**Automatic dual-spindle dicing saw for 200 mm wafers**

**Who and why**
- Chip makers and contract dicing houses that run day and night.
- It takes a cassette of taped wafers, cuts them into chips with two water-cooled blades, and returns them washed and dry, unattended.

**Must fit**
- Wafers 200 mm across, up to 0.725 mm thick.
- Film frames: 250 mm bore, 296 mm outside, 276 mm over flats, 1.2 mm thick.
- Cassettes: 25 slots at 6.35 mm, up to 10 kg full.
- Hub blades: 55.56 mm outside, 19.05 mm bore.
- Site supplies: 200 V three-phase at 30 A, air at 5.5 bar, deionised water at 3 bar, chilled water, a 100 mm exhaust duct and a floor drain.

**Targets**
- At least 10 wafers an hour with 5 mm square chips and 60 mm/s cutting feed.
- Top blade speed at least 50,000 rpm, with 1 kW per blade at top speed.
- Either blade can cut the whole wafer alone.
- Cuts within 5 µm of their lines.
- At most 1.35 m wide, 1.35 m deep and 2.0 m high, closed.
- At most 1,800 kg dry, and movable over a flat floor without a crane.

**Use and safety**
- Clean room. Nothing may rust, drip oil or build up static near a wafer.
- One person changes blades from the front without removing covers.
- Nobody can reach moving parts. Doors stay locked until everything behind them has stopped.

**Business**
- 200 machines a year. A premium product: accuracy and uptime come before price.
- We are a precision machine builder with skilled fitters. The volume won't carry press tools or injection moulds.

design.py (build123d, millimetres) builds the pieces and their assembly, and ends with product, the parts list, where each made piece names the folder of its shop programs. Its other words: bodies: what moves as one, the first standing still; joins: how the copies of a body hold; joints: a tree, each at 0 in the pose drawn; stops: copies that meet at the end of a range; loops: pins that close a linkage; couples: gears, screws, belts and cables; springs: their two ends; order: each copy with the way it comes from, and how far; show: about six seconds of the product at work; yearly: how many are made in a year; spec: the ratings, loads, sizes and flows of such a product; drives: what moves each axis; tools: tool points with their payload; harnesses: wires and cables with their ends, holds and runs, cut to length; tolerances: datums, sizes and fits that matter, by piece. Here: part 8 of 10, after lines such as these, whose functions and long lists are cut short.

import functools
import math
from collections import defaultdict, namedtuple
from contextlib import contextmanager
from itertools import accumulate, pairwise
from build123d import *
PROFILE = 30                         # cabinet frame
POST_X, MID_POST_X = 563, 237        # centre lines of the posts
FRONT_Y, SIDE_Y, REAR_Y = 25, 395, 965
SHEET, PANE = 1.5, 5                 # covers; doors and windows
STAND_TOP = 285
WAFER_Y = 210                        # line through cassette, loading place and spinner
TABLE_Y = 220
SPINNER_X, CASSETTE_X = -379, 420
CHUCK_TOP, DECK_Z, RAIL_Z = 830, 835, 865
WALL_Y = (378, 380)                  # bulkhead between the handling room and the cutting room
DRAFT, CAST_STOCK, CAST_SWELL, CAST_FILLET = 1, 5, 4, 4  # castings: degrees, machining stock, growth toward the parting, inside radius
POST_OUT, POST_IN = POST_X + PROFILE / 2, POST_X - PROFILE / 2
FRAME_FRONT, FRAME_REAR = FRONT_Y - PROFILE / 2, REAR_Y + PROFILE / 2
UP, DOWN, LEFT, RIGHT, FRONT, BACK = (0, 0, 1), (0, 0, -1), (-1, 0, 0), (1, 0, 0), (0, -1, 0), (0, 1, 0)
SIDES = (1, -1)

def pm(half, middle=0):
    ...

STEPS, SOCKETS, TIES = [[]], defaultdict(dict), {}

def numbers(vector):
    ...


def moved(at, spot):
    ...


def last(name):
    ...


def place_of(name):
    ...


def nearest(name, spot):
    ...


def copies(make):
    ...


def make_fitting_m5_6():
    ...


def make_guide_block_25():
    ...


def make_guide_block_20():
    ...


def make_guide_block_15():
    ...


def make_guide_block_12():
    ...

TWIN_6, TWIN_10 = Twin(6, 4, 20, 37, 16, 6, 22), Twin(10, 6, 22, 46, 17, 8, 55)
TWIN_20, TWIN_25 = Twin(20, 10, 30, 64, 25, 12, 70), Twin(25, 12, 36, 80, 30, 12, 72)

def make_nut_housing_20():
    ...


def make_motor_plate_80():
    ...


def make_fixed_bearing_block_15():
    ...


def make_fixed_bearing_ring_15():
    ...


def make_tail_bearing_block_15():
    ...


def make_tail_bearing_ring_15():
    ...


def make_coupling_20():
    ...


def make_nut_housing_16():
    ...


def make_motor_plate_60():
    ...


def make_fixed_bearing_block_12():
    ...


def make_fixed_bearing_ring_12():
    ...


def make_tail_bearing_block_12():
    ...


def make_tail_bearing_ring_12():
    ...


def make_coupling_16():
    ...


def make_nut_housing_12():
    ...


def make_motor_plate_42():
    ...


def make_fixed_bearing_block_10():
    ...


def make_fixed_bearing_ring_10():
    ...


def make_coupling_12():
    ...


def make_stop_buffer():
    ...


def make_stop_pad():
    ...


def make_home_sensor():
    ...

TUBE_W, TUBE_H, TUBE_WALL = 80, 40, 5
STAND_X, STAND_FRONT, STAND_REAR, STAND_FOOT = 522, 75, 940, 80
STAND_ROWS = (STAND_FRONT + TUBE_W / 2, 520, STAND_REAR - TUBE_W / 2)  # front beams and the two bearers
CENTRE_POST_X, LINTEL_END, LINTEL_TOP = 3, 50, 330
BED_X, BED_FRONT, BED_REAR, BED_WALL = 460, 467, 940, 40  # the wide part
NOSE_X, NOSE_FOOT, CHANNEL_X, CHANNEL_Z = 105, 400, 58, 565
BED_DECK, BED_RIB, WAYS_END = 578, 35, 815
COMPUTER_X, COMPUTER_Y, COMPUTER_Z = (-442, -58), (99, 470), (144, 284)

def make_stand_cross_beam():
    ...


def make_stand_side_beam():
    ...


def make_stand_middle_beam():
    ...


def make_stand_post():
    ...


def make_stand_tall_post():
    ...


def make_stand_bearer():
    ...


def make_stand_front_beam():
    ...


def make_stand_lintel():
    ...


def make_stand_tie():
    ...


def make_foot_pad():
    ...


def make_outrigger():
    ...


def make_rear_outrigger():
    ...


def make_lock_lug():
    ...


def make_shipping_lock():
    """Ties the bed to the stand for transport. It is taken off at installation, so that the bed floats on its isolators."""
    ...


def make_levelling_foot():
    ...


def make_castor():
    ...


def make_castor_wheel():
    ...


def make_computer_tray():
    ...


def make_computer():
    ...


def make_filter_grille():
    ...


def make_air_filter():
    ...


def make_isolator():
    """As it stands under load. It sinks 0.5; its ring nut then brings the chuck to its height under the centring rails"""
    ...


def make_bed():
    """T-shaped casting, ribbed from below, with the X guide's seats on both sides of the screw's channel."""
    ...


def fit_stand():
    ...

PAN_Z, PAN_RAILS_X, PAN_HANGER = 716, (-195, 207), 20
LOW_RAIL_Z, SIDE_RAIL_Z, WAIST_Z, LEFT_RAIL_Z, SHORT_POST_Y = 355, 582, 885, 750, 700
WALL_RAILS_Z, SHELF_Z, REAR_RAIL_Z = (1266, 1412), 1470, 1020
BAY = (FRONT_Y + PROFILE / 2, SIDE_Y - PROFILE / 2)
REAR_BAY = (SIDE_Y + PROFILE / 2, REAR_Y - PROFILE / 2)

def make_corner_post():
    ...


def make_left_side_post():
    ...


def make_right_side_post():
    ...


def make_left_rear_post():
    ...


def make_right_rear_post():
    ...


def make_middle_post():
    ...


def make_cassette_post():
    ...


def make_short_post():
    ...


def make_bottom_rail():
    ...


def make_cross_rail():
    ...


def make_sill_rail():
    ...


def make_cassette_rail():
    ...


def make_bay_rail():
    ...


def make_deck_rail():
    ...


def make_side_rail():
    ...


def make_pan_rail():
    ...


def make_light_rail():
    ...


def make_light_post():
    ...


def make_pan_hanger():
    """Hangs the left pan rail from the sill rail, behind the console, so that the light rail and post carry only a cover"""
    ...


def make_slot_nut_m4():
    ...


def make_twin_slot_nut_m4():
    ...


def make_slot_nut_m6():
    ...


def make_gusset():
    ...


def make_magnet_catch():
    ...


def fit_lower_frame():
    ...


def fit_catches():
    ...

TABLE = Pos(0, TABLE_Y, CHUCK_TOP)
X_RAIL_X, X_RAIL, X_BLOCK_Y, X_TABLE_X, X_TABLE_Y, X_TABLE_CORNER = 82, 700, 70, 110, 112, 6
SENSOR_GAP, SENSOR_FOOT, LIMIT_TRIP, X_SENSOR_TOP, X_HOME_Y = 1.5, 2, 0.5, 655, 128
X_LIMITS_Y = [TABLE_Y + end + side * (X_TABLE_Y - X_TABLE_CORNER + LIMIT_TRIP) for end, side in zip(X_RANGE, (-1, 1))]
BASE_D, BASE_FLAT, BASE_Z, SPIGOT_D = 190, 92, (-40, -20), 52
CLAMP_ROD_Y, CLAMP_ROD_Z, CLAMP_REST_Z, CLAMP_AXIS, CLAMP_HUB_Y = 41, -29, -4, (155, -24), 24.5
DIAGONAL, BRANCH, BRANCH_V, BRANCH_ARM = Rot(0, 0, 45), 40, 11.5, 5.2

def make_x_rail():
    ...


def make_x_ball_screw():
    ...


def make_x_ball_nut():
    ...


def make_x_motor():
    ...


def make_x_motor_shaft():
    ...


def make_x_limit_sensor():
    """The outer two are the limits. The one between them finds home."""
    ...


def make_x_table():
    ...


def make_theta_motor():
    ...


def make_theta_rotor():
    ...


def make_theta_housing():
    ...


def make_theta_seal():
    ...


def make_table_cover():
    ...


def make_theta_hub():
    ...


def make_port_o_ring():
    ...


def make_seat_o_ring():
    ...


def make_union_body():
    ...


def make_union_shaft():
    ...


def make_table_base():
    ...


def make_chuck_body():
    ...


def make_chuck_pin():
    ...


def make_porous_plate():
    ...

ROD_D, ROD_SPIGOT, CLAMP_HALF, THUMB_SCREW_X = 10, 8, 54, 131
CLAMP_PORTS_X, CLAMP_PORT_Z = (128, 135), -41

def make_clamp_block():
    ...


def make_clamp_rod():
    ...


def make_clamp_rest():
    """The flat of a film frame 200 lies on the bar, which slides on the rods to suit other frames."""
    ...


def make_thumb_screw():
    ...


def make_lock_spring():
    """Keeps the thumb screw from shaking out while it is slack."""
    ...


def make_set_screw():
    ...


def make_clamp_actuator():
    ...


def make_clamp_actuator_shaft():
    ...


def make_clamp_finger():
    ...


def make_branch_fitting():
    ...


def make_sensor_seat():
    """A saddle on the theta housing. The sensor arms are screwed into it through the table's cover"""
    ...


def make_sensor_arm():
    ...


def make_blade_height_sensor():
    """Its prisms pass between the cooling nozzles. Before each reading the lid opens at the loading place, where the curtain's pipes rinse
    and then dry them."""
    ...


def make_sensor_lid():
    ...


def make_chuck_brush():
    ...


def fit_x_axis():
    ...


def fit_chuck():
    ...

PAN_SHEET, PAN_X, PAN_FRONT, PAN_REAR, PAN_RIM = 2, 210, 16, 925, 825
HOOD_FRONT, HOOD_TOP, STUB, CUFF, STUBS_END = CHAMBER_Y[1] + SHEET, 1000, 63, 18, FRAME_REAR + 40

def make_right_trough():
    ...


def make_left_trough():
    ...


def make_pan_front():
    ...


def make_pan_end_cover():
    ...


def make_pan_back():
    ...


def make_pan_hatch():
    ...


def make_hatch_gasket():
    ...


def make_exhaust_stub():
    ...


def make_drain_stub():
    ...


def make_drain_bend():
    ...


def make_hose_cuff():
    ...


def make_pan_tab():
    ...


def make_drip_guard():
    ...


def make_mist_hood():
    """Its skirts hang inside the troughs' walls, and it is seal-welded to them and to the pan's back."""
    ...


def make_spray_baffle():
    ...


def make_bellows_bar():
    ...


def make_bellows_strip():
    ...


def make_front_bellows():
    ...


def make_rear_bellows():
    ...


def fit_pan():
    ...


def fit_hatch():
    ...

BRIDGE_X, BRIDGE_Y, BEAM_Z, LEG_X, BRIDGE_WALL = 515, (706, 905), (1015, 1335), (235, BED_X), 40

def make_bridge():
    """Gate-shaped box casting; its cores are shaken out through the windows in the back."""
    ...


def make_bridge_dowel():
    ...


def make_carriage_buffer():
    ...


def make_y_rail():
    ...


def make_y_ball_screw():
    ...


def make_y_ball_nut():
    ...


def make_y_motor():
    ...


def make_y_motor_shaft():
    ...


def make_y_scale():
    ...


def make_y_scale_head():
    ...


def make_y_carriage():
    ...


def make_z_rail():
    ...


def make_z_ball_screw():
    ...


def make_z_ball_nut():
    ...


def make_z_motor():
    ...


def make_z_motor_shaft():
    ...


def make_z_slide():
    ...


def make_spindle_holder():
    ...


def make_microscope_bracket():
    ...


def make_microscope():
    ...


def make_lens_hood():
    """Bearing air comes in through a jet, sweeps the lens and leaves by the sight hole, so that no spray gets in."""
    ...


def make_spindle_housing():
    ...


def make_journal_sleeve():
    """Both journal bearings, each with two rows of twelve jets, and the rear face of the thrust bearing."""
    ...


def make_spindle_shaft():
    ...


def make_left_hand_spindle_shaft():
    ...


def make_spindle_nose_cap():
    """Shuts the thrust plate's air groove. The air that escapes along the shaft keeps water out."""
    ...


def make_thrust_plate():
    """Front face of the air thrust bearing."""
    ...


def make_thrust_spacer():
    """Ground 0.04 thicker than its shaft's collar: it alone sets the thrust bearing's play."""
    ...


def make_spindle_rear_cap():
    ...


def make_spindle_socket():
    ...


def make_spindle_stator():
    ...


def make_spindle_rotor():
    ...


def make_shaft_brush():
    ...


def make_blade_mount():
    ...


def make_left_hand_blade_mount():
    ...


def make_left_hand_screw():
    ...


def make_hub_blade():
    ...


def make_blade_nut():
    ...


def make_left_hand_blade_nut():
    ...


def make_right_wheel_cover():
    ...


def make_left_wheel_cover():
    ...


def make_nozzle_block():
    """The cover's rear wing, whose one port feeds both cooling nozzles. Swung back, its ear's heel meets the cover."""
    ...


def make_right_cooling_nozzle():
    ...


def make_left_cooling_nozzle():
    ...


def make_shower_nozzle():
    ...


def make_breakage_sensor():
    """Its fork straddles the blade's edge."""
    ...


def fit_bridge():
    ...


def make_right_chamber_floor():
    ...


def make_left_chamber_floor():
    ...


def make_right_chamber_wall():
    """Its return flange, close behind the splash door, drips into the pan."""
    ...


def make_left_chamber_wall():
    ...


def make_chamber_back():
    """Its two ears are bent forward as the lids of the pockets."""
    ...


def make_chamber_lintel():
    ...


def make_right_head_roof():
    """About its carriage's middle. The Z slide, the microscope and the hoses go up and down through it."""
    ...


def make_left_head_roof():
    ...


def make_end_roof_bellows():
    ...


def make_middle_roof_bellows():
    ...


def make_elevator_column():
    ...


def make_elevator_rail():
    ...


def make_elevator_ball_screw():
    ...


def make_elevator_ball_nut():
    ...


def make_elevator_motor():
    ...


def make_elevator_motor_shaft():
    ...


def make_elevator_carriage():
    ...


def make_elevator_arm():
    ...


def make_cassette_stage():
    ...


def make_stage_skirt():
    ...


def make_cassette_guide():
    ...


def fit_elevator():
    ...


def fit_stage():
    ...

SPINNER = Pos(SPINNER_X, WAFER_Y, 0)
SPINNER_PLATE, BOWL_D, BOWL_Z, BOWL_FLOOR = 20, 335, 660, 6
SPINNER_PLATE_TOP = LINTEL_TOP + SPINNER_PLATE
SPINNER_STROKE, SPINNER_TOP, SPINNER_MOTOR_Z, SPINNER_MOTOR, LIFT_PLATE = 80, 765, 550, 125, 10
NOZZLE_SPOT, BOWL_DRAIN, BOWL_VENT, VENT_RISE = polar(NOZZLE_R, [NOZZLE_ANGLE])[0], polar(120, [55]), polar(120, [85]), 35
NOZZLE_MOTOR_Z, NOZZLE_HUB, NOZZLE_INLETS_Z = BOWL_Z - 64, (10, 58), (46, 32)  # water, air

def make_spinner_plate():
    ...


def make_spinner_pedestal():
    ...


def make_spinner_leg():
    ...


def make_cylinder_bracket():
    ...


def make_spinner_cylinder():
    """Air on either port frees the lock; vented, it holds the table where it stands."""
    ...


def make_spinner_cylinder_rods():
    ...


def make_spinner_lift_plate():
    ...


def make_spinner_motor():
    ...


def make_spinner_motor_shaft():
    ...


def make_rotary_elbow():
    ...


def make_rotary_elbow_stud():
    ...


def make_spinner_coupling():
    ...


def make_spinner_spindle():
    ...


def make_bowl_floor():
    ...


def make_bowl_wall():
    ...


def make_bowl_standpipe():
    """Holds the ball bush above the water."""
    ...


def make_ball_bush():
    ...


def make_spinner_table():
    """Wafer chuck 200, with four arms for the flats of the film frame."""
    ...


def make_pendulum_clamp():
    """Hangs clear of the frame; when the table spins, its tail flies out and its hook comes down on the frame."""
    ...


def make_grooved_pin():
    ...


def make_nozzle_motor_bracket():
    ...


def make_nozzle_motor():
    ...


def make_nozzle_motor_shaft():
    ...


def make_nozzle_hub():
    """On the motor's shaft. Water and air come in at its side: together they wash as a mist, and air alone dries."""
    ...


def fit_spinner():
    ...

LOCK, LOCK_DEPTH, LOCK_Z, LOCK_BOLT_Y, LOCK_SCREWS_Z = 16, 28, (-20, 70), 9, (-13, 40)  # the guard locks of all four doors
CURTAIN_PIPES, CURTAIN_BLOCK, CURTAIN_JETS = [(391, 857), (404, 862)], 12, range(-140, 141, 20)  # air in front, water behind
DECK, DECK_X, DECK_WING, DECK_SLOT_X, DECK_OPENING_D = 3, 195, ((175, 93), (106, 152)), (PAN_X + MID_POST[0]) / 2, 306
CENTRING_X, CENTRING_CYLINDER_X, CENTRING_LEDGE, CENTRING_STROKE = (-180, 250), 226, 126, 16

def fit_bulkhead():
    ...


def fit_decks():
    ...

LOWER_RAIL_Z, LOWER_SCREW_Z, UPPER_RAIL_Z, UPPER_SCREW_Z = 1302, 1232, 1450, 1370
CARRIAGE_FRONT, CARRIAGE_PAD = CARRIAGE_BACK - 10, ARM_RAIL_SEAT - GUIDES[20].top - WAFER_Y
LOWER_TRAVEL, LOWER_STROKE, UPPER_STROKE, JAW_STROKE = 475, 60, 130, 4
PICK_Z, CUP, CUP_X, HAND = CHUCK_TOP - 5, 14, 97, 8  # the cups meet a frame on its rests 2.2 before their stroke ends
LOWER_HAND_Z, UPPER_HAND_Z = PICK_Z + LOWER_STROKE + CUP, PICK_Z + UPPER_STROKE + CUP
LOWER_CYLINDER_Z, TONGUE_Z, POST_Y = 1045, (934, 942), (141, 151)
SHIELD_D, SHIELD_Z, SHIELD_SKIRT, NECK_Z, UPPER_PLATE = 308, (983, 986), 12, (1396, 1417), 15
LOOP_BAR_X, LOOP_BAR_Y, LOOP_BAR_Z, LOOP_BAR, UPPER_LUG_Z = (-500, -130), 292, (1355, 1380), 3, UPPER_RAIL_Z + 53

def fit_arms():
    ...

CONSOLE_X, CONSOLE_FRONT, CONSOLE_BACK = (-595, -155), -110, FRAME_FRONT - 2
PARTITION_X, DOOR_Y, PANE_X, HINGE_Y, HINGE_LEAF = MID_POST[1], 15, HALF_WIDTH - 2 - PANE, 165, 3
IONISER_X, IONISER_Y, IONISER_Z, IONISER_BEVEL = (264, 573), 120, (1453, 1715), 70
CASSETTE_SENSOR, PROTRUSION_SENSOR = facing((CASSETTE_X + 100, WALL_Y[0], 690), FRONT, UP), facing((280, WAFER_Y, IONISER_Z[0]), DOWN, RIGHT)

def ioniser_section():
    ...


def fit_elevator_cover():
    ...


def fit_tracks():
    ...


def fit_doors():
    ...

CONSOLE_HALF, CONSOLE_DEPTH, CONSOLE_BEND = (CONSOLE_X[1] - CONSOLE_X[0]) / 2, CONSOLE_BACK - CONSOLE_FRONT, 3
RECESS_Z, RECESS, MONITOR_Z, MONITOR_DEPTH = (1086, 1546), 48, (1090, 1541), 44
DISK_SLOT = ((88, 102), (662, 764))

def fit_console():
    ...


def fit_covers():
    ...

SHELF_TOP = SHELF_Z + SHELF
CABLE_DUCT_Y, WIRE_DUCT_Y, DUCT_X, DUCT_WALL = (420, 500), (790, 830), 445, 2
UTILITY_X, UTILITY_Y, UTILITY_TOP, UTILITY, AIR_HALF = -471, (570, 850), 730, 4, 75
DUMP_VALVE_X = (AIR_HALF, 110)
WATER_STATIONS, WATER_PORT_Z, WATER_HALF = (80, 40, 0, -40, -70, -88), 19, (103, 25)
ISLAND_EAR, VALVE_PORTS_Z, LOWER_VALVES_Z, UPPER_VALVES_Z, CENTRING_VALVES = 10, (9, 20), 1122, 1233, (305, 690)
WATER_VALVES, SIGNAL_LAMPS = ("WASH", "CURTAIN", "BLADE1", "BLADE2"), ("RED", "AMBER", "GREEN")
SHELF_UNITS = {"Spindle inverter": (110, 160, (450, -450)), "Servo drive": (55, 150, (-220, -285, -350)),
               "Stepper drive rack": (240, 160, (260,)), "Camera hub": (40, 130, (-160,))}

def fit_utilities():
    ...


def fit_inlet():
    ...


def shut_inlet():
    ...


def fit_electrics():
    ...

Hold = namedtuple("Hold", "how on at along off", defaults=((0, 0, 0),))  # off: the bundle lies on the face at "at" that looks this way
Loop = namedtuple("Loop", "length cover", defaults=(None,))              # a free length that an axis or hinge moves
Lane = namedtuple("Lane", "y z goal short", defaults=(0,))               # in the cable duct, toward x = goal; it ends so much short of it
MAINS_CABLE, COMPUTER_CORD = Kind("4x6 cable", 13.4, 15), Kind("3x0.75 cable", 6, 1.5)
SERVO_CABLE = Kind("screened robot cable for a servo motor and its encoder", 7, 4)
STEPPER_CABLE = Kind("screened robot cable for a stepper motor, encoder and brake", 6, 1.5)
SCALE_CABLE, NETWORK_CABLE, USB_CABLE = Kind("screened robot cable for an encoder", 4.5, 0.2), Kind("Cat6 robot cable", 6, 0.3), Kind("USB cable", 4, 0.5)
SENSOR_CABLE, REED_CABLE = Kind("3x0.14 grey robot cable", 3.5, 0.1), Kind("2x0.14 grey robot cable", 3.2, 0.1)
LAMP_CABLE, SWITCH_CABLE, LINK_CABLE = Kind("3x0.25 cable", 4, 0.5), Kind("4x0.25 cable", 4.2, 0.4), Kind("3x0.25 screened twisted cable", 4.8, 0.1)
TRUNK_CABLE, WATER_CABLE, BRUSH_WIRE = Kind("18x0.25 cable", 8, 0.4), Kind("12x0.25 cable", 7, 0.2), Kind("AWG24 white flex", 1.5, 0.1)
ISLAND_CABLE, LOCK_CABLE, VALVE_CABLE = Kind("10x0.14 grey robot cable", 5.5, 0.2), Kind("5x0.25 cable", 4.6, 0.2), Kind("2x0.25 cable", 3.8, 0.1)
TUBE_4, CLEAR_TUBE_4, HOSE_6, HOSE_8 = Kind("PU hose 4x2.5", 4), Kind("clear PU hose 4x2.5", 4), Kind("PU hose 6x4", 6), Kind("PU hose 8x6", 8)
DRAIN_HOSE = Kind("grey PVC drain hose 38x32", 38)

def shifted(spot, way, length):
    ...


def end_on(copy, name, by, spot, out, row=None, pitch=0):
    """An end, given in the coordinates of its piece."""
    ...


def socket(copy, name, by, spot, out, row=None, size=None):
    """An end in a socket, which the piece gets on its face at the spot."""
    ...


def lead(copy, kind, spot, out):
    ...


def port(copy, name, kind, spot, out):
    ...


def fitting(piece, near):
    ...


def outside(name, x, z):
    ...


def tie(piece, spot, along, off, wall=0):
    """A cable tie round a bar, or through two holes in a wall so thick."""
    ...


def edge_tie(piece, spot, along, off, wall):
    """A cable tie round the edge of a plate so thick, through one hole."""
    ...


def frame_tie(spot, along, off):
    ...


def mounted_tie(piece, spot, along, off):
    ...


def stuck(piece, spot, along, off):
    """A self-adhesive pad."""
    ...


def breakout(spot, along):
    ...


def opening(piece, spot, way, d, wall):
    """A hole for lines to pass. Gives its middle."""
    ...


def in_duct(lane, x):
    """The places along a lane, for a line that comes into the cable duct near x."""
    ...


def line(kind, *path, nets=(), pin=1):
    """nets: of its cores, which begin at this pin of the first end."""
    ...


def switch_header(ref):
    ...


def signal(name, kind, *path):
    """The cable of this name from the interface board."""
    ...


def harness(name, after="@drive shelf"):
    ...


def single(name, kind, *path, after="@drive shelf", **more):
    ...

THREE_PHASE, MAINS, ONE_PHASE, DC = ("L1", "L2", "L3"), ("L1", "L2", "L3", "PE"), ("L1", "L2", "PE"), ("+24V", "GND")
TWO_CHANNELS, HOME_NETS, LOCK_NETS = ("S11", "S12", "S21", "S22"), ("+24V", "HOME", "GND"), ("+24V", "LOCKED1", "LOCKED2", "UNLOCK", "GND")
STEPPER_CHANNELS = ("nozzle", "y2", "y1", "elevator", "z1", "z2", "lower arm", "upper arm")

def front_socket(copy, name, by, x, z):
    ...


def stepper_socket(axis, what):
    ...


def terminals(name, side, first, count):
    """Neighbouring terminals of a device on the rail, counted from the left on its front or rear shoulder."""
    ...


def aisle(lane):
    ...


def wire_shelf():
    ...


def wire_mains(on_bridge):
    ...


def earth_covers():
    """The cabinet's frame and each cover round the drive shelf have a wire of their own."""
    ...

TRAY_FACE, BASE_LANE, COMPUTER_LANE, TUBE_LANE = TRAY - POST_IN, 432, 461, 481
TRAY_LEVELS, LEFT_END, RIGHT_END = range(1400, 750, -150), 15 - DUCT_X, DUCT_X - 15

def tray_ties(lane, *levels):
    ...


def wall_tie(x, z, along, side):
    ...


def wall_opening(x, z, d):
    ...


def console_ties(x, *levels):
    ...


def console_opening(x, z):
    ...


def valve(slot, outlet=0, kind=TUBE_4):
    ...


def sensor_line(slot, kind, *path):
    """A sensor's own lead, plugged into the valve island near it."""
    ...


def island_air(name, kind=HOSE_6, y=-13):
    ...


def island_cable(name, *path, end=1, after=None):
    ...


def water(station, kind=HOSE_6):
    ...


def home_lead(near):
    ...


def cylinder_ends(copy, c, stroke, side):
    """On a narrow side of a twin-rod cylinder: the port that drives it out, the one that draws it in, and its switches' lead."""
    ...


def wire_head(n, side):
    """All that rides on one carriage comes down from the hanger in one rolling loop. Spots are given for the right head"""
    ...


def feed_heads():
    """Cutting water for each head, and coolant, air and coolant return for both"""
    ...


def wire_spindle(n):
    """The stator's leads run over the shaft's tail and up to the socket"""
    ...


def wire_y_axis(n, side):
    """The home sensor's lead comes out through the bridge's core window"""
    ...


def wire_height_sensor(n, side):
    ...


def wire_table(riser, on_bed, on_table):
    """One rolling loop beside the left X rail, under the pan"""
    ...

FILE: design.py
def wire_base(on_bed, on_table):
    lane = Lane(440, 20, LEFT_END)
    upper = [lane, *tray_ties(BASE_LANE, 1400, 1250, 1100, 800)]
    lower = tray_ties(BASE_LANE, 620, 480)
    side_rail = [frame_tie((-POST_IN, y, LOW_RAIL_Z + 45), BACK, RIGHT) for y in (335, 200)]
    front = [(-528, 95, 376), *[tie("Spinner plate", (x, 62, SPINNER_PLATE_TOP), RIGHT, UP, SPINNER_PLATE) for x in (-440, -240)]]
    trunk, from_valves = [*upper, *lower, *side_rail], [(-505, 530, 735), *lower]
    wire_table(upper, on_bed, on_table)
    island_cable("Valve manifold", *upper)
    signal("water", WATER_CABLE, *upper, lower[0], socket("Water unit-1", "", "D-sub 15", (WATER_HALF[0], 0, 20), RIGHT, BACK))

    line(SERVO_CABLE, front_socket("Servo drive-1", "motor", "M17 8", 0, 125), *trunk, *front, (-110, 55, 365), (-40, 50, 460),
         lead("X motor-1", SERVO_CABLE, (-90, 0, -40), DOWN))
    lintel = tie("Stand lintel", (-130, STAND_FRONT, LINTEL_TOP - TUBE_H / 2), RIGHT, FRONT, TUBE_WALL)
    drop = [(35, 62, 322), (85, 70, 370), stuck("Bed", (NOSE_X + CAST_SWELL - 1.4, 115, 480), UP, RIGHT)]
    for n, y in enumerate((X_LIMITS_Y[0], X_HOME_Y), 1):
        line(SENSOR_CABLE, front_socket("Servo drive-1", f"limit {n}", "JST XH 3", 20 * n - 30, 80), *trunk, *front, lintel, *drop, (150, y, 570),
             end_on(f"X limit sensor-{n}", "", "lead", (8, 0, 12), RIGHT), nets=("+24V", "LIMIT", "GND"))
    line(SERVO_CABLE, front_socket("Servo drive-3", "motor", "M17 8", 0, 125), *trunk, Loop(270), (-475, 130, 425),
         lead("Spinner motor-1", SERVO_CABLE, (-105, 30, 0), BACK))
    line(STEPPER_CABLE, stepper_socket("nozzle", "motor"), *trunk[:-1], lead("Nozzle motor-1", STEPPER_CABLE, (-50, 0, 0), LEFT))
    line(TUBE_4, valve("SPIN_VAC"), *from_valves, side_rail[0], Loop(235), (-505, 215, 400), end_on("Rotary elbow-1", "", "fitting", (20, 0, 17), RIGHT))
    *ports, switches = cylinder_ends("Spinner cylinder-1", TWIN_25, SPINNER_STROKE, RIGHT)
    sensor_line("spinner lift", SENSOR_CABLE, *from_valves, *side_rail, *front[:2], (-360, 58, 366), switches)
    for outlet, end in enumerate(ports):
        line(TUBE_4, valve("SPIN_LIFT", outlet), *from_valves, *side_rail, *front[:2], end)

    console = [(-533, 85, 415), *[frame_tie((-POST_X, BAY[0], z), UP, BACK) for z in (475, 600)], (-535, 50, 660), console_opening(-525, 695),
               (-515, -22, 730), *console_ties(-500, 850)]
    signal("console", TRUNK_CABLE, *trunk, *console, Loop(135), switch_header("J1"))
    line(SWITCH_CABLE, terminals("Safety relay", BACK, 1, 4), (-518, 890, 1590), *aisle(1)[::-1], (-526, 490, 1490), *trunk[1:], *console,
         tie("Console back", (-380, CONSOLE_BACK, 925), RIGHT, FRONT, FRAME_FRONT - CONSOLE_BACK), Loop(215),
         end_on("Stop button body-1", "", "ferrule", (0, 0, -42), DOWN, RIGHT, 4), nets=TWO_CHANNELS)
    line(VALVE_CABLE, terminals("Safety relay", FRONT, 1, 2), (-512, 825, 1575), *aisle(1)[::-1], (-526, 490, 1490), *upper[1:], lower[0],
         (-535, 520, 450), (-535, 605, 385), lead("Air unit-1", VALVE_CABLE, (sum(DUMP_VALVE_X) / 2, 15, 62), BACK), nets=("AIR_ON", "GND"))


def wire_signal_lamp():
    opening("Console head", numbers(place_of("Signal lamp-1").position), BACK, 12, SHEET)
    x, lining = switch_header("J2").at[0], CONSOLE_FRONT + RECESS + SHEET
    pads = [stuck("Console lining", (x, lining, z), UP, BACK) for z in range(1150, 1500, 140)]
    pads += [stuck("Console lining", (x + along, lining, 1528), RIGHT, BACK) for along in (70, 190)]
    single("Signal lamp", SWITCH_CABLE, switch_header("J2"), *pads, (-272, -58, 1600), end_on("Signal lamp-1", "", "lead", (0, 0, 0), BACK),
           after="Signal lamp-1", nets=("+24V", *SIGNAL_LAMPS))


def wire_centring_rails():
    bundled = [(MID_POST_X + 3, 405, 750), breakout(shifted(wall_opening(MID_POST_X, 788, 24), BACK, 6), BACK),
               stuck("Deck rail", (MID_POST_X, 290, DECK_Z - PROFILE), BACK, DOWN)]
    with harness("Centring rails"):
        for n, side in enumerate(SIDES, 1):
            cylinder, cap = f"Centring cylinder-{n}", TWIN_10.plate + TWIN_10.dead + CENTRING_STROKE
            slot = [[(DECK_SLOT_X, WAFER_Y + side * (6 + 6 * k), z) for z in (DECK_Z - 30, DECK_Z - 2)] for k in range(3)]
            sensor_line(f"centring {n}", REED_CABLE, *bundled, *slot[0], lead(cylinder, REED_CABLE, (0, 0, cap), UP))
            for outlet in (0, 1):
                line(TUBE_4, valve(("REAR_RAIL", "FRONT_RAIL")[n - 1], outlet), *bundled, *slot[1 + outlet],
                     port(cylinder, "AB"[outlet], TUBE_4, (side * (10 - 20 * outlet), 0, cap), UP))
    bearer = [tie("Stand bearer-1", (x, STAND_ROWS[1] + TUBE_W / 2, STAND_TOP - TUBE_H / 2), RIGHT, BACK, TUBE_WALL) for x in range(-340, 100, 140)]
    single("Centring air", HOSE_6, port("Air unit-1", "rails", HOSE_6, (DUMP_VALVE_X[1], 8, 15), RIGHT), (-468, 563, 308), (-420, 562, 300), *bearer, (150, 560, 298),
           (185, 480, 312), (215, 420, 380), *[wall_tie(x, z, UP, BACK) for x, z in ((265, 500), (CENTRING_VALVES[0] + 8, 600))], island_air("Centring valves"))


def wire_elevator():
    lane = Lane(455, 26, RIGHT_END)
    post = [lane, (520, 440, 1440), *[stuck("Right side post", (POST_X - 8, REAR_BAY[0], z), UP, BACK) for z in (1330, 1180)], (538, 418, 1080),
            *[stuck("Right side post", (POST_IN, SIDE_Y + 8, z), UP, LEFT) for z in (980, 830, 670, 490)]]
    line(STEPPER_CABLE, stepper_socket("elevator", "motor"), *post, lead("Elevator motor-1", STEPPER_CABLE, (-50, -30, 0), FRONT))
    line(SENSOR_CABLE, stepper_socket("elevator", "home"), *post[:-2], (520, 470, 760), (440, 505, 745), home_lead((CASSETTE_X, BED_FRONT, 745)), nets=HOME_NETS)
    x, _, z = CASSETTE_SENSOR.position
    wall_opening(x, z, 12)
    line(SENSOR_CABLE, stepper_socket("elevator", "cassette"), *post[:-2], (x + 8, 440, z + 40), socket("Cassette sensor-1", "", "M8 4", (0, 0, 0), DOWN),
         nets=("+24V", "CASSETTE", "GND"))
    deck = [stuck("Bed", (x, y, BED_DECK), along, UP) for x, y, along in ((430, 540, RIGHT), (290, 560, RIGHT), (160, 660, BACK))]
    line(SENSOR_CABLE, front_socket("Servo drive-1", "limit 3", "JST XH 3", 0, 60), *post[:-1], (530, 470, 605), *deck, (162, 735, 596),
         end_on("X limit sensor-3", "", "lead", (8, 0, 12), RIGHT), nets=("+24V", "LIMIT", "GND"))
    island_cable("Centring valves", *post[:-3], *[wall_tie(x, 868, RIGHT, BACK) for x in (485, 365)], wall_tie(CENTRING_VALVES[0] - 8, 790, UP, BACK), end=-1)


def wire_computer():
    def rear(name, by, x):
        return socket("Computer-1", name, by, (x, COMPUTER_Y[1], 190), BACK, RIGHT)

    def beside(name, by, y):
        return socket("Computer-1", name, by, (COMPUTER_X[1], y, 215), RIGHT, BACK)

    lane = Lane(463, 28, LEFT_END)
    riser = [*tray_ties(COMPUTER_LANE, *TRAY_LEVELS, 650, 500), (-536, 480, 340), tie("Stand post-1", (-STAND_X, STAND_ROWS[1], 225), UP, LEFT),
             (-528, 560, 160), (-495, 610, 165), breakout(opening("Utility panel", (UTILITY_X, 615, 170), RIGHT, 50, UTILITY), RIGHT)]
    with harness("Computer"):
        line(NETWORK_CABLE, socket("Spindle inverter-2", "in", "RJ45", (0, 55, SHELF_UNITS["Spindle inverter"][1]), UP, RIGHT), (-485, 660, 1705), (-515, 480, 1620),
             *riser, rear("drives", "RJ45", -390))
        line(NETWORK_CABLE, front_socket("Camera hub-1", "computer", "RJ45", 0, 65), lane, *riser, rear("cameras", "RJ45", -360))
        signal("link", LINK_CABLE, lane, *riser, rear("link", "D-sub 9", -320))
        duct = [Hold("duct", "Wire duct-1", (x, sum(WIRE_DUCT_Y) / 2, SHELF_TOP + 50), RIGHT) for x in (-170, LEFT_END)]
        line(COMPUTER_CORD, terminals("Control breaker", FRONT, 4, 3), (-75, 825, 1585), *duct, *aisle(2)[::-1], (-536, 495, 1490), *riser,
             rear("mains", "C13", -270), nets=ONE_PHASE)
    front = [breakout((10, 215, 215), BACK), (-35, 150, 240), (-45, 65, 280), (-130, 45, 330),
             *[frame_tie((PAN_RAILS_X[0], FRONT_Y + 10, z), UP, BACK) for z in (430, 560, 630)],
             (-232, 52, 695), (-252, 48, 760), breakout(console_opening(-252, 795), BACK)]
    with harness("Operator panel", "Console back-1"):
        line(NETWORK_CABLE, beside("panel", "RJ45", 330), *front, (-262, -35, 835), *console_ties(-300, 940, 1120, 1300), Loop(390),
             (-300, -15, 1380), (-230, -25, 1450), (-290, -15, 1500),
             socket("Touch panel-1", "", "RJ45", (0, MONITOR_DEPTH - 10, 1440), BACK, RIGHT))
        line(USB_CABLE, beside("keyboard", "USB-A", 300), *front, (-298, -40, 790), tie("Console back", (-400, CONSOLE_BACK, 790), RIGHT, FRONT, 2),
             Loop(290), (-520, -15, 780),
             end_on("Keyboard-1", "", "lead", (-158, 13, -60), BACK))
        line(USB_CABLE, beside("disk", "USB-A", 270), *front, (-298, -45, 780), (-355, -30, 745),
             socket("Disk drive-1", "", "USB-B", (CONSOLE_HALF - 125, sum(DISK_SLOT[0]) / 2, 710), LEFT, UP))


def on_arm(x, y, z):
    return moved(SPINNER, (x, y, z))


def wire_arms():
    wall = breakout(shifted(wall_opening(-515, 1320, 36), FRONT, 14), BACK)
    shelf = [Lane(463, 10, LEFT_END), (-462, 463, 1474), breakout((-490, 463, 1425), UP)]
    air = [(-495, 720, 735), *tray_ties(TUBE_LANE, *range(830, 1250, 130)), wall]
    lower = [(-515, 300, 1340), *[tie("Loop bar", (x, LOOP_BAR_Y, sum(LOOP_BAR_Z) / 2), RIGHT, FRONT) for x in (-440, -290, LOOP_BAR_X[1] - 10)], Loop(508, "braid"),
             (-70, 288, 1350), (-42, 293, 1295), (-120, 300, 1235), tie("Lower carriage", on_arm(24, CARRIAGE_FRONT, LOWER_SCREW_Z), RIGHT, FRONT, 10),
             on_arm(-8, 86, 1208)]
    upper = [(-520, 345, 1360), wall_tie(-515, 1470, UP, FRONT), wall_tie(-505, 1570, UP, FRONT), *[wall_tie(x, 1650, RIGHT, FRONT) for x in (-420, -315, -210)],
             Loop(510, "braid"), (-140, 360, 1635), (-105, 340, 1565), (-190, 310, 1492),
             tie("Upper carriage", on_arm(-20, CARRIAGE_FRONT, UPPER_LUG_Z - 14), RIGHT, FRONT, 10), on_arm(-58, 92, 1445),
             edge_tie("Upper arm neck", on_arm(-50, 58, sum(NECK_Z) / 2), BACK, LEFT, NECK_Z[1] - NECK_Z[0]), on_arm(-56, 12, 1385),
             tie("Upper arm", on_arm(-30, TWIN_20.thick / 2, 1332), UP, FRONT, UPPER_PLATE)]
    arms = (("Lower arm valves", LOWER_SCREW_Z, lower, None), ("Upper arm valves", UPPER_SCREW_Z, upper, "@upper hand"))
    for n, (name, z, loop, after) in enumerate(arms):
        line(SENSOR_CABLE, stepper_socket(STEPPER_CHANNELS[6 + n], "home"), *shelf, (SPINNER_X - 35, 425, z - 5),
             home_lead((SPINNER_X, WALL_Y[0], z)), nets=HOME_NETS)
        line(HOSE_6, valve("arms", n, HOSE_6), *air, *loop, island_air(name)._replace(after=after))
        island_cable(name, *shelf, wall, *loop, after=after)


def wire_lift(hand, stroke, after):
    """From an arm's valves to its cylinder"""
    *ports, switches = cylinder_ends(f"{hand} cylinder-1", TWIN_20, stroke, LEFT)
    feeds = [valve(f"{hand.upper()}_HAND", outlet) for outlet in (0, 1)]
    if hand == "Lower":
        feeds.append(valve("HALF_STROKE", 1))
        ports.append(port("Lower cylinder-1", "half", TUBE_4, (-TWIN_20.wide / 2, 0, 82), LEFT))
    for k, (feed, end) in enumerate(zip(feeds, ports), 1):
        close = [shifted(feed.at, (-1, 0, -1), 45), shifted(end.at, (-1, 0, 1), 25)] * (feed.at[2] - end.at[2] > 100)
        single(f"{hand} lift tube {k}", TUBE_4, feed, *close, end, after=after)
    with harness(f"{hand} lift switches", after):
        sensor_line(f"{hand.lower()} hand", SENSOR_CABLE, switches)


def wire_hands():
    wire_lift("Lower", LOWER_STROKE, "@gripper")
    with harness("Lower hand", "@gripper"):
        hand = [Loop(248), on_arm(-105, 115, 1078), edge_tie("Lower arm post", on_arm(-32, sum(POST_Y) / 2, 990), UP, LEFT, POST_Y[1] - POST_Y[0]),
                edge_tie("Lower arm", on_arm(-32, 105, sum(TONGUE_Z) / 2), BACK, LEFT, TONGUE_Z[1] - TONGUE_Z[0])]
        line(TUBE_4, valve("LOWER_VAC"), *hand, end_on("Hand elbow-1", "", "fitting", (0, 16, 7), BACK))
        gripper = [on_arm(-34, 80, 925), on_arm(0, 60, 918), stuck("Hand lid-1", on_arm(CUP_X, 55, LOWER_HAND_Z + HAND), RIGHT, UP)]
        x = TWIN_6.wide / 2
        sensor_line("gripper", REED_CABLE, *hand, *gripper, end_on("Gripper cylinder-1", "lead", "lead", (x, 0, 29.5), RIGHT))
        for outlet, z in enumerate((22, 12)):
            line(TUBE_4, valve("GRIPPER", outlet), *hand, *gripper, port("Gripper cylinder-1", "AB"[outlet], TUBE_4, (x, 0, z), RIGHT))
    wire_lift("Upper", UPPER_STROKE, "@upper hand plate")
    single("Upper hand", TUBE_4, valve("UPPER_VAC"), Loop(462), on_arm(-155, 30, 1168), on_arm(-145, 55, 1062), on_arm(-65, 58, 1006),
           end_on("Hand elbow-2", "", "fitting", (0, 16, 7), BACK), after="@upper hand plate")


def wire_hoods():
    hood, bay = wall_opening(205, 1600, 46), wall_opening(290, 1600, 24)
    for n, way in ((1, [(212, 322, 1545), (222, 300, 1400), (222, 303, 1335)]), (2, [(220, 338, 1565), wall_tie(222, 1492, UP, FRONT)])):
        single(f"Arm motor {n}", STEPPER_CABLE, stepper_socket(STEPPER_CHANNELS[5 + n], "motor"), shifted(hood, RIGHT, 8 * n - 8), *way,
               lead(f"Arm motor-{n}", STEPPER_CABLE, (-25, -30, 0), FRONT), after="Loop bar-1")
    opening("Hood upper panel", numbers(place_of("Ready lamp-1").position), BACK, 12, SHEET)
    with harness("Lamp and ioniser", "Loop bar-1"):
        signal("ready lamp", REED_CABLE, shifted(hood, LEFT, 10), (180, 355, 1640), *[wall_tie(x, 1700, RIGHT, FRONT) for x in (100, -20, -140)],
               socket("Ready lamp-1", "", "M8 4", (0, 0, 0), BACK))
        signal("ioniser", LAMP_CABLE, shifted(bay, RIGHT, 6), end_on("Ioniser-1", "", "ferrule", (-95, 40, 45), BACK, RIGHT, 4))
    pane, (front, _), top = PARTITION_X + PANE, ioniser_section()[1], IONISER_Z[1]
    duct = in_duct(Lane(427, 34, LEFT_END), 240)
    shelf = [(-490, 880, 1610), *aisle(0)[::-1], (-500, 480, 1510), *duct[::-1]]
    route = [(270, 420, 1585), shifted(bay, LEFT, 4), (305, 250, 1640),
             opening("Bay hood", (318, front + 70, top), DOWN, 20, SHEET), (314, 155, 1736), (295, 95, 1718),
             *[stuck("Partition", (pane, y, z), UP, RIGHT) for y, z in ((60, 1650), (90, 1530))]]
    with harness("Door interlocks", "@partition"):
        through = [(pane + 14, 110, 1475), opening("Partition", (pane, 135, 1450), LEFT, 26, PANE)]
        wall = [(205, 422, 1545), (243, 392, 1535), (250, 388, 1490), (244, 398, 1448),
                stuck("Cross rail", (200, REAR_BAY[0], WALL_RAILS_Z[1] + 9), RIGHT, BACK), (60, 418, 1370),
                stuck("Cross rail", (0, REAR_BAY[0], WALL_RAILS_Z[0] - 9), UP, BACK)]
        for n, way in enumerate((wall, wall, [*route, *through], [*route, (pane + 16, 128, 1462)]), 1):
            line(LOCK_CABLE, terminals("Safety relay", BACK, 5 * n, 5), *shelf, *way,
                 socket(f"Door interlock-{n}", "", "M12 8", (0, LOCK_DEPTH, LOCK_Z[1] - 45), BACK), nets=LOCK_NETS)
    opening("Bay hood", numbers(PROTRUSION_SENSOR.position), UP, 12, SHEET)
    single("Protrusion sensor", SENSOR_CABLE, stepper_socket("elevator", "protrusion"), (280, 425, 1605), shifted(bay, UP, 7), (282, 250, 1560),
           socket("Cassette sensor-2", "", "M8 4", (0, 0, 0), DOWN), after="Loop bar-1", nets=("+24V", "FRAME_OUT", "GND"))


def lay_hoses():
    single("Air inlet", HOSE_8, outside("air", -535, 310), (-532, 900, 305), port("Air unit-1", "in", HOSE_8, (-75, 0, 30), LEFT))
    single("Valve air", HOSE_8, port("Air unit-1", "out", HOSE_8, (DUMP_VALVE_X[0] + 12, 20, 36), BACK), (-520, 585, 400), (-520, 548, 510),
           island_air("Valve manifold", HOSE_8, -28))
    with harness("Air pressure switch"):
        sensor_line("air pressure", REED_CABLE, (-505, 800, 680), (-540, 800, 620), (-545, 790, 440), (-525, 752, 370),
                    lead("Air unit-1", REED_CABLE, (-40, 20, 48), BACK))
    for name, y in (("Water inlet", -15), ("Coolant inlet", 0), ("Coolant return", 15)):
        end = port("Water unit-1", name.lower(), HOSE_8, (-WATER_HALF[0], y, 22), LEFT)
        single(name, HOSE_8, outside(name.lower(), *end.at[::2]), end)
    with harness("Curtain hoses"):
        wall = [wall_tie(x, 852, RIGHT, BACK) for x in (-440, -310)]
        air, rinse = (fitting("Fitting M5 6", (-PAN_X, *spot)) for spot in CURTAIN_PIPES)
        line(HOSE_6, valve("AIR_CURTAIN", 0, HOSE_6), (-485, 660, 745), (-495, 470, 765), (-490, 394, 812), *wall, air)
        line(HOSE_6, water(1), (-505, 600, 505), (-535, 520, 505), *tray_ties(TUBE_LANE, 560), (-505, 465, 720), (-498, 396, 810), *wall, rinse)
    with harness("Wash hoses"):
        loop = [tie("Utility panel", (UTILITY_X, UTILITY_Y[0] + 11, 520), BACK, LEFT, UTILITY)]
        line(HOSE_6, water(0), *loop, Loop(355), (-478, 450, 560), (-495, 350, 640), fitting("Fitting M5 6", moved(SPINNER, (*NOZZLE_SPOT, BOWL_Z))))
        line(HOSE_6, valve("SPIN_DRY", 0, HOSE_6), (-510, 650, 680), (-540, 655, 630), (-535, 650, 555), *loop, Loop(352), (-480, 450, 548), (-495, 350, 626),
             fitting("Fitting M5 6", moved(SPINNER, (*NOZZLE_SPOT, NOZZLE_MOTOR_Z))))
    for n, (name, spot) in enumerate((("drain", BOWL_DRAIN), ("exhaust", BOWL_VENT)), 1):
        x, y, _ = moved(SPINNER, (*spot[0], 0))
        single(f"Spinner {name}", DRAIN_HOSE, end_on(f"Drain stub-{n}", "", "fitting", (0, STUB + CUFF, 0), BACK)._replace(drawn=f"Hose cuff-{n}"), (x, 368, 420),
               *[tie("Stand bearer", (x, row + 25, STAND_TOP), BACK, UP, TUBE_WALL) for row in STAND_ROWS[1:]], outside(name, x, STAND_TOP + 20))
    for k in range(4):  # each pair of Y fittings serves the two clamps beside it
        at, hand = TABLE * Rot(0, 0, 90 * k), 1 - 2 * (k % 2)
        for v, x in zip(pm(BRANCH_V), CLAMP_PORTS_X):
            near, bow = (moved(at * Rot(0, 0, 45 * hand), (BASE_FLAT + out, hand * (v - aside), CLAMP_ROD_Z))
                         for out, aside in ((0, 0), (BRANCH + 24 + v / 2, 24 + v / 2)))
            single(f"Clamp tube {k + 1} {'AB'[v > 0]}", CLEAR_TUBE_4, end_on(nearest("Branch fitting", near), "", "fitting", (hand * BRANCH_ARM, 0, BRANCH), UP),
                   bow, moved(at, (x, hand * (CLAMP_HALF + 2), CLAMP_PORT_Z)),
                   end_on(f"Clamp actuator-{k + 1}", "", "fitting", (x, hand * 8, CLAMP_PORT_Z), (0, hand, 0)),
                   after=last("Branch fitting"))


def fit_harnesses():
    wire_shelf()
    wire_mains(TIES["mains"])
    earth_covers()
    with harness("Head hoses"):
        feed_heads()
    for n, side in enumerate(SIDES, 1):
        with harness(f"Cutting head {n}"):
            wire_head(n, side)
        wire_spindle(n)
        wire_y_axis(n, side)
        wire_height_sensor(n, side)
    with harness("Base", "Console back-1"):
        wire_base(TIES["bed"], *TIES["table"])
    with harness("Elevator"):
        wire_elevator()
    wire_computer()
    with harness("Transfer arms", "Loop bar-1"):
        wire_arms()
    wire_hands()
    wire_centring_rails()
    wire_signal_lamp()
    wire_hoods()
    lay_hoses()


def fit_bed_tie_mounts():
    TIES["bed"] = [mounted_tie("Bed", (-390, 500, BED_DECK), RIGHT, UP), mounted_tie("Bed", (-218, 560, BED_DECK), BACK, UP)]
    TIES["table"] = [mounted_tie("X table", (-X_TABLE_X, TABLE_Y + 95, 660), BACK, LEFT)]


def fit_bridge_tie_mounts():
    for name, side in (("mains", 1), ("hoses", -1)):
        TIES[name] = [mounted_tie("Bridge", (side * BRIDGE_X, 790 - 10 * side, 1150), UP, (side, 0, 0))]


# ---------------------------------------------------------------- the whole machine, in the order of assembly
fit_stand()
fit_x_axis()
fit_bed_tie_mounts()
fit_elevator()
fit_spinner()
fit_utilities()
fit_lower_frame()
fit_elevator_cover()
fit_stage()
fit_pan()
fit_chuck()
fit_hatch()
fit_bridge()
fit_bridge_tie_mounts()
fit_bulkhead()
fit_decks()
fit_inlet()
fit_electrics()
shut_inlet()
fit_arms()
fit_tracks()
fit_console()
fit_doors()
fit_covers()
fit_catches()
fit_harnesses()  # each goes in after the step that it names

if __name__ == "__main__":
    assembly = Compound(children=[
        *copies(make_fitting_m5_6),  # Fitting M5 6
        *copies(make_guide_block_25),  # Guide block 25
        *copies(make_guide_block_20),  # Guide block 20
        *copies(make_guide_block_15),  # Guide block 15
        *copies(make_guide_block_12),  # Guide block 12
        *copies(make_nut_housing_20),  # Nut housing 20
        *copies(make_motor_plate_80),  # Motor plate 80
        *copies(make_fixed_bearing_block_15),  # Fixed bearing block 15
        *copies(make_fixed_bearing_ring_15),  # Fixed bearing ring 15
        *copies(make_tail_bearing_block_15),  # Tail bearing block 15
        *copies(make_tail_bearing_ring_15),  # Tail bearing ring 15
        *copies(make_coupling_20),  # Coupling 20
        *copies(make_nut_housing_16),  # Nut housing 16
        *copies(make_motor_plate_60),  # Motor plate 60
        *copies(make_fixed_bearing_block_12),  # Fixed bearing block 12
        *copies(make_fixed_bearing_ring_12),  # Fixed bearing ring 12
        *copies(make_tail_bearing_block_12),  # Tail bearing block 12
        *copies(make_tail_bearing_ring_12),  # Tail bearing ring 12
        *copies(make_coupling_16),  # Coupling 16
        *copies(make_nut_housing_12),  # Nut housing 12
        *copies(make_motor_plate_42),  # Motor plate 42
        *copies(make_fixed_bearing_block_10),  # Fixed bearing block 10
        *copies(make_fixed_bearing_ring_10),  # Fixed bearing ring 10
        *copies(make_coupling_12),  # Coupling 12
        *copies(make_stop_buffer),  # Stop buffer
        *copies(make_stop_pad),  # Stop pad
        *copies(make_home_sensor),  # Home sensor
        *copies(make_stand_cross_beam),  # Stand cross beam
        *copies(make_stand_side_beam),  # Stand side beam
        *copies(make_stand_middle_beam),  # Stand middle beam
        *copies(make_stand_post),  # Stand post
        *copies(make_stand_tall_post),  # Stand tall post
        *copies(make_stand_bearer),  # Stand bearer
        *copies(make_stand_front_beam),  # Stand front beam
        *copies(make_stand_lintel),  # Stand lintel
        *copies(make_stand_tie),  # Stand tie
        *copies(make_foot_pad),  # Foot pad
        *copies(make_outrigger),  # Outrigger
        *copies(make_rear_outrigger),  # Rear outrigger
        *copies(make_lock_lug),  # Lock lug
        *copies(make_shipping_lock),  # Shipping lock
        *copies(make_levelling_foot),  # Levelling foot
        *copies(make_castor),  # Castor
        *copies(make_castor_wheel),  # Castor wheel
        *copies(make_computer_tray),  # Computer tray
        *copies(make_computer),  # Computer
        *copies(make_filter_grille),  # Filter grille
        *copies(make_air_filter),  # Air filter
        *copies(make_isolator),  # Isolator
        *copies(make_bed),  # Bed
        *copies(make_corner_post),  # Corner post
        *copies(make_left_side_post),  # Left side post

        *copies(make_right_side_post),  # Right side post
        *copies(make_left_rear_post),  # Left rear post
        *copies(make_right_rear_post),  # Right rear post
        *copies(make_middle_post),  # Middle post
        *copies(make_cassette_post),  # Cassette post
        *copies(make_short_post),  # Short post
        *copies(make_bottom_rail),  # Bottom rail
        *copies(make_cross_rail),  # Cross rail
        *copies(make_sill_rail),  # Sill rail
        *copies(make_cassette_rail),  # Cassette rail
        *copies(make_bay_rail),  # Bay rail
        *copies(make_deck_rail),  # Deck rail
        *copies(make_side_rail),  # Side rail
        *copies(make_pan_rail),  # Pan rail
        *copies(make_light_rail),  # Light rail
        *copies(make_light_post),  # Light post
        *copies(make_pan_hanger),  # Pan hanger
        *copies(make_slot_nut_m4),  # Slot nut M4
        *copies(make_twin_slot_nut_m4),  # Twin slot nut M4
        *copies(make_slot_nut_m6),  # Slot nut M6
        *copies(make_gusset),  # Gusset
        *copies(make_magnet_catch),  # Magnet catch
        *copies(make_x_rail),  # X rail
        *copies(make_x_ball_screw),  # X ball screw
        *copies(make_x_ball_nut),  # X ball nut
        *copies(make_x_motor),  # X motor
        *copies(make_x_motor_shaft),  # X motor shaft
        *copies(make_x_limit_sensor),  # X limit sensor
        *copies(make_x_table),  # X table
        *copies(make_theta_motor),  # Theta motor
        *copies(make_theta_rotor),  # Theta rotor
        *copies(make_theta_housing),  # Theta housing
        *copies(make_theta_seal),  # Theta seal
        *copies(make_table_cover),  # Table cover
        *copies(make_theta_hub),  # Theta hub
        *copies(make_port_o_ring),  # Port O-ring
        *copies(make_seat_o_ring),  # Seat O-ring
        *copies(make_union_body),  # Union body
        *copies(make_union_shaft),  # Union shaft
        *copies(make_table_base),  # Table base
        *copies(make_chuck_body),  # Chuck body
        *copies(make_chuck_pin),  # Dowel pin 8x12
        *copies(make_porous_plate),  # Porous plate
        *copies(make_clamp_block),  # Clamp block
        *copies(make_clamp_rod),  # Clamp rod
        *copies(make_clamp_rest),  # Clamp rest
        *copies(make_thumb_screw),  # Thumb screw
        *copies(make_lock_spring),  # Lock spring
        *copies(make_set_screw),  # Set screw M4x16
        *copies(make_clamp_actuator),  # Clamp actuator
        *copies(make_clamp_actuator_shaft),  # Clamp actuator shaft
        *copies(make_clamp_finger),  # Clamp finger
        *copies(make_branch_fitting),  # Branch fitting
        *copies(make_sensor_arm),  # Sensor arm
        *copies(make_blade_height_sensor),  # Blade height sensor
        *copies(make_sensor_lid),  # Sensor lid
        *copies(make_sensor_seat),  # Sensor seat
        *copies(make_chuck_brush),  # Chuck brush
        *copies(make_right_trough),  # Right trough
        *copies(make_left_trough),  # Left trough
        *copies(make_pan_front),  # Pan front
        *copies(make_pan_end_cover),  # Pan end cover
        *copies(make_pan_back),  # Pan back
        *copies(make_pan_hatch),  # Pan hatch
        *copies(make_hatch_gasket),  # Hatch gasket
        *copies(make_exhaust_stub),  # Exhaust stub
        *copies(make_drain_stub),  # Drain stub
        *copies(make_drain_bend),  # Drain bend
        *copies(make_hose_cuff),  # Hose cuff
        *copies(make_pan_tab),  # Pan tab
        *copies(make_drip_guard),  # Drip guard
        *copies(make_mist_hood),  # Mist hood
        *copies(make_spray_baffle),  # Spray baffle
        *copies(make_bellows_bar),  # Bellows bar
        *copies(make_bellows_strip),  # Bellows strip
        *copies(make_front_bellows),  # Front bellows
        *copies(make_rear_bellows),  # Rear bellows
        *copies(make_bridge),  # Bridge
        *copies(make_bridge_dowel),  # Dowel pin 12x40
        *copies(make_carriage_buffer),  # Carriage buffer
        *copies(make_y_rail),  # Y rail
        *copies(make_y_ball_screw),  # Y ball screw
        *copies(make_y_ball_nut),  # Y ball nut
        *copies(make_y_motor),  # Y motor
        *copies(make_y_motor_shaft),  # Y motor shaft
        *copies(make_y_scale),  # Y scale
        *copies(make_y_scale_head),  # Y scale head
        *copies(make_y_carriage),  # Y carriage
        *copies(make_z_rail),  # Z rail
        *copies(make_z_ball_screw),  # Z ball screw
        *copies(make_z_ball_nut),  # Z ball nut
        *copies(make_z_motor),  # Z motor
        *copies(make_z_motor_shaft),  # Z motor shaft
        *copies(make_z_slide),  # Z slide
        *copies(make_spindle_holder),  # Spindle holder
        *copies(make_microscope_bracket),  # Microscope bracket
        *copies(make_microscope),  # Microscope
        *copies(make_lens_hood),  # Lens hood
        *copies(make_spindle_housing),  # Spindle housing
        *copies(make_journal_sleeve),  # Journal sleeve
        *copies(make_spindle_shaft),  # Spindle shaft
        *copies(make_left_hand_spindle_shaft),  # Left-hand spindle shaft
        *copies(make_spindle_nose_cap),  # Spindle nose cap
        *copies(make_thrust_plate),  # Thrust plate
        *copies(make_thrust_spacer),  # Thrust spacer
        *copies(make_spindle_rear_cap),  # Spindle rear cap
        *copies(make_spindle_socket),  # Spindle socket
        *copies(make_spindle_stator),  # Spindle stator
        *copies(make_spindle_rotor),  # Spindle rotor
        *copies(make_shaft_brush),  # Shaft brush
        *copies(make_blade_mount),  # Blade mount
        *copies(make_left_hand_blade_mount),  # Left-hand blade mount
        *copies(make_left_hand_screw),  # Left-hand screw
        *copies(make_hub_blade),  # Hub blade
        *copies(make_blade_nut),  # Blade nut
        *copies(make_left_hand_blade_nut),  # Left-hand blade nut
        *copies(make_right_wheel_cover),  # Right wheel cover
        *copies(make_left_wheel_cover),  # Left wheel cover
        *copies(make_nozzle_block),  # Nozzle block
        *copies(make_right_cooling_nozzle),  # Right cooling nozzle
        *copies(make_left_cooling_nozzle),  # Left cooling nozzle
        *copies(make_shower_nozzle),  # Shower nozzle
        *copies(make_breakage_sensor),  # Breakage sensor
        *copies(make_right_chamber_floor),  # Right chamber floor
        *copies(make_left_chamber_floor),  # Left chamber floor
        *copies(make_right_chamber_wall),  # Right chamber wall
        *copies(make_left_chamber_wall),  # Left chamber wall
        *copies(make_chamber_back),  # Chamber back
        *copies(make_chamber_lintel),  # Chamber lintel
        *copies(make_right_head_roof),  # Right head roof
        *copies(make_left_head_roof),  # Left head roof
        *copies(make_end_roof_bellows),  # End roof bellows
        *copies(make_middle_roof_bellows),  # Middle roof bellows
        *copies(make_elevator_column),  # Elevator column
        *copies(make_elevator_rail),  # Elevator rail
        *copies(make_elevator_ball_screw),  # Elevator ball screw
        *copies(make_elevator_ball_nut),  # Elevator ball nut
        *copies(make_elevator_motor),  # Elevator motor
        *copies(make_elevator_motor_shaft),  # Elevator motor shaft
        *copies(make_elevator_carriage),  # Elevator carriage
        *copies(make_elevator_arm),  # Elevator arm
        *copies(make_cassette_stage),  # Cassette stage
        *copies(make_stage_skirt),  # Stage skirt
        *copies(make_cassette_guide),  # Cassette guide
        *copies(make_spinner_plate),  # Spinner plate
        *copies(make_spinner_pedestal),  # Spinner pedestal
        *copies(make_spinner_leg),  # Spinner leg
        *copies(make_cylinder_bracket),  # Cylinder bracket
        *copies(make_spinner_cylinder),  # Spinner cylinder
        *copies(make_spinner_cylinder_rods),  # Spinner cylinder rods
        *copies(make_spinner_lift_plate),  # Spinner lift plate
        *copies(make_spinner_motor),  # Spinner motor
        *copies(make_spinner_motor_shaft),  # Spinner motor shaft
        *copies(make_rotary_elbow),  # Rotary elbow
        *copies(make_rotary_elbow_stud),  # Rotary elbow stud
        *copies(make_spinner_spindle),  # Spinner spindle
        *copies(make_spinner_coupling),  # Spinner coupling
        *copies(make_bowl_floor),  # Bowl floor
        *copies(make_bowl_wall),  # Bowl wall
        *copies(make_bowl_standpipe),  # Bowl standpipe
        *copies(make_ball_bush),  # Ball bush
        *copies(make_spinner_table),  # Spinner table
        *copies(make_pendulum_clamp),  # Pendulum clamp
        *copies(make_grooved_pin),  # Grooved pin
        *copies(make_nozzle_motor_bracket),  # Nozzle motor bracket
        *copies(make_nozzle_motor),  # Nozzle motor
        *copies(make_nozzle_motor_shaft),  # Nozzle motor shaft
        *copies(make_nozzle_hub),  # Nozzle hub
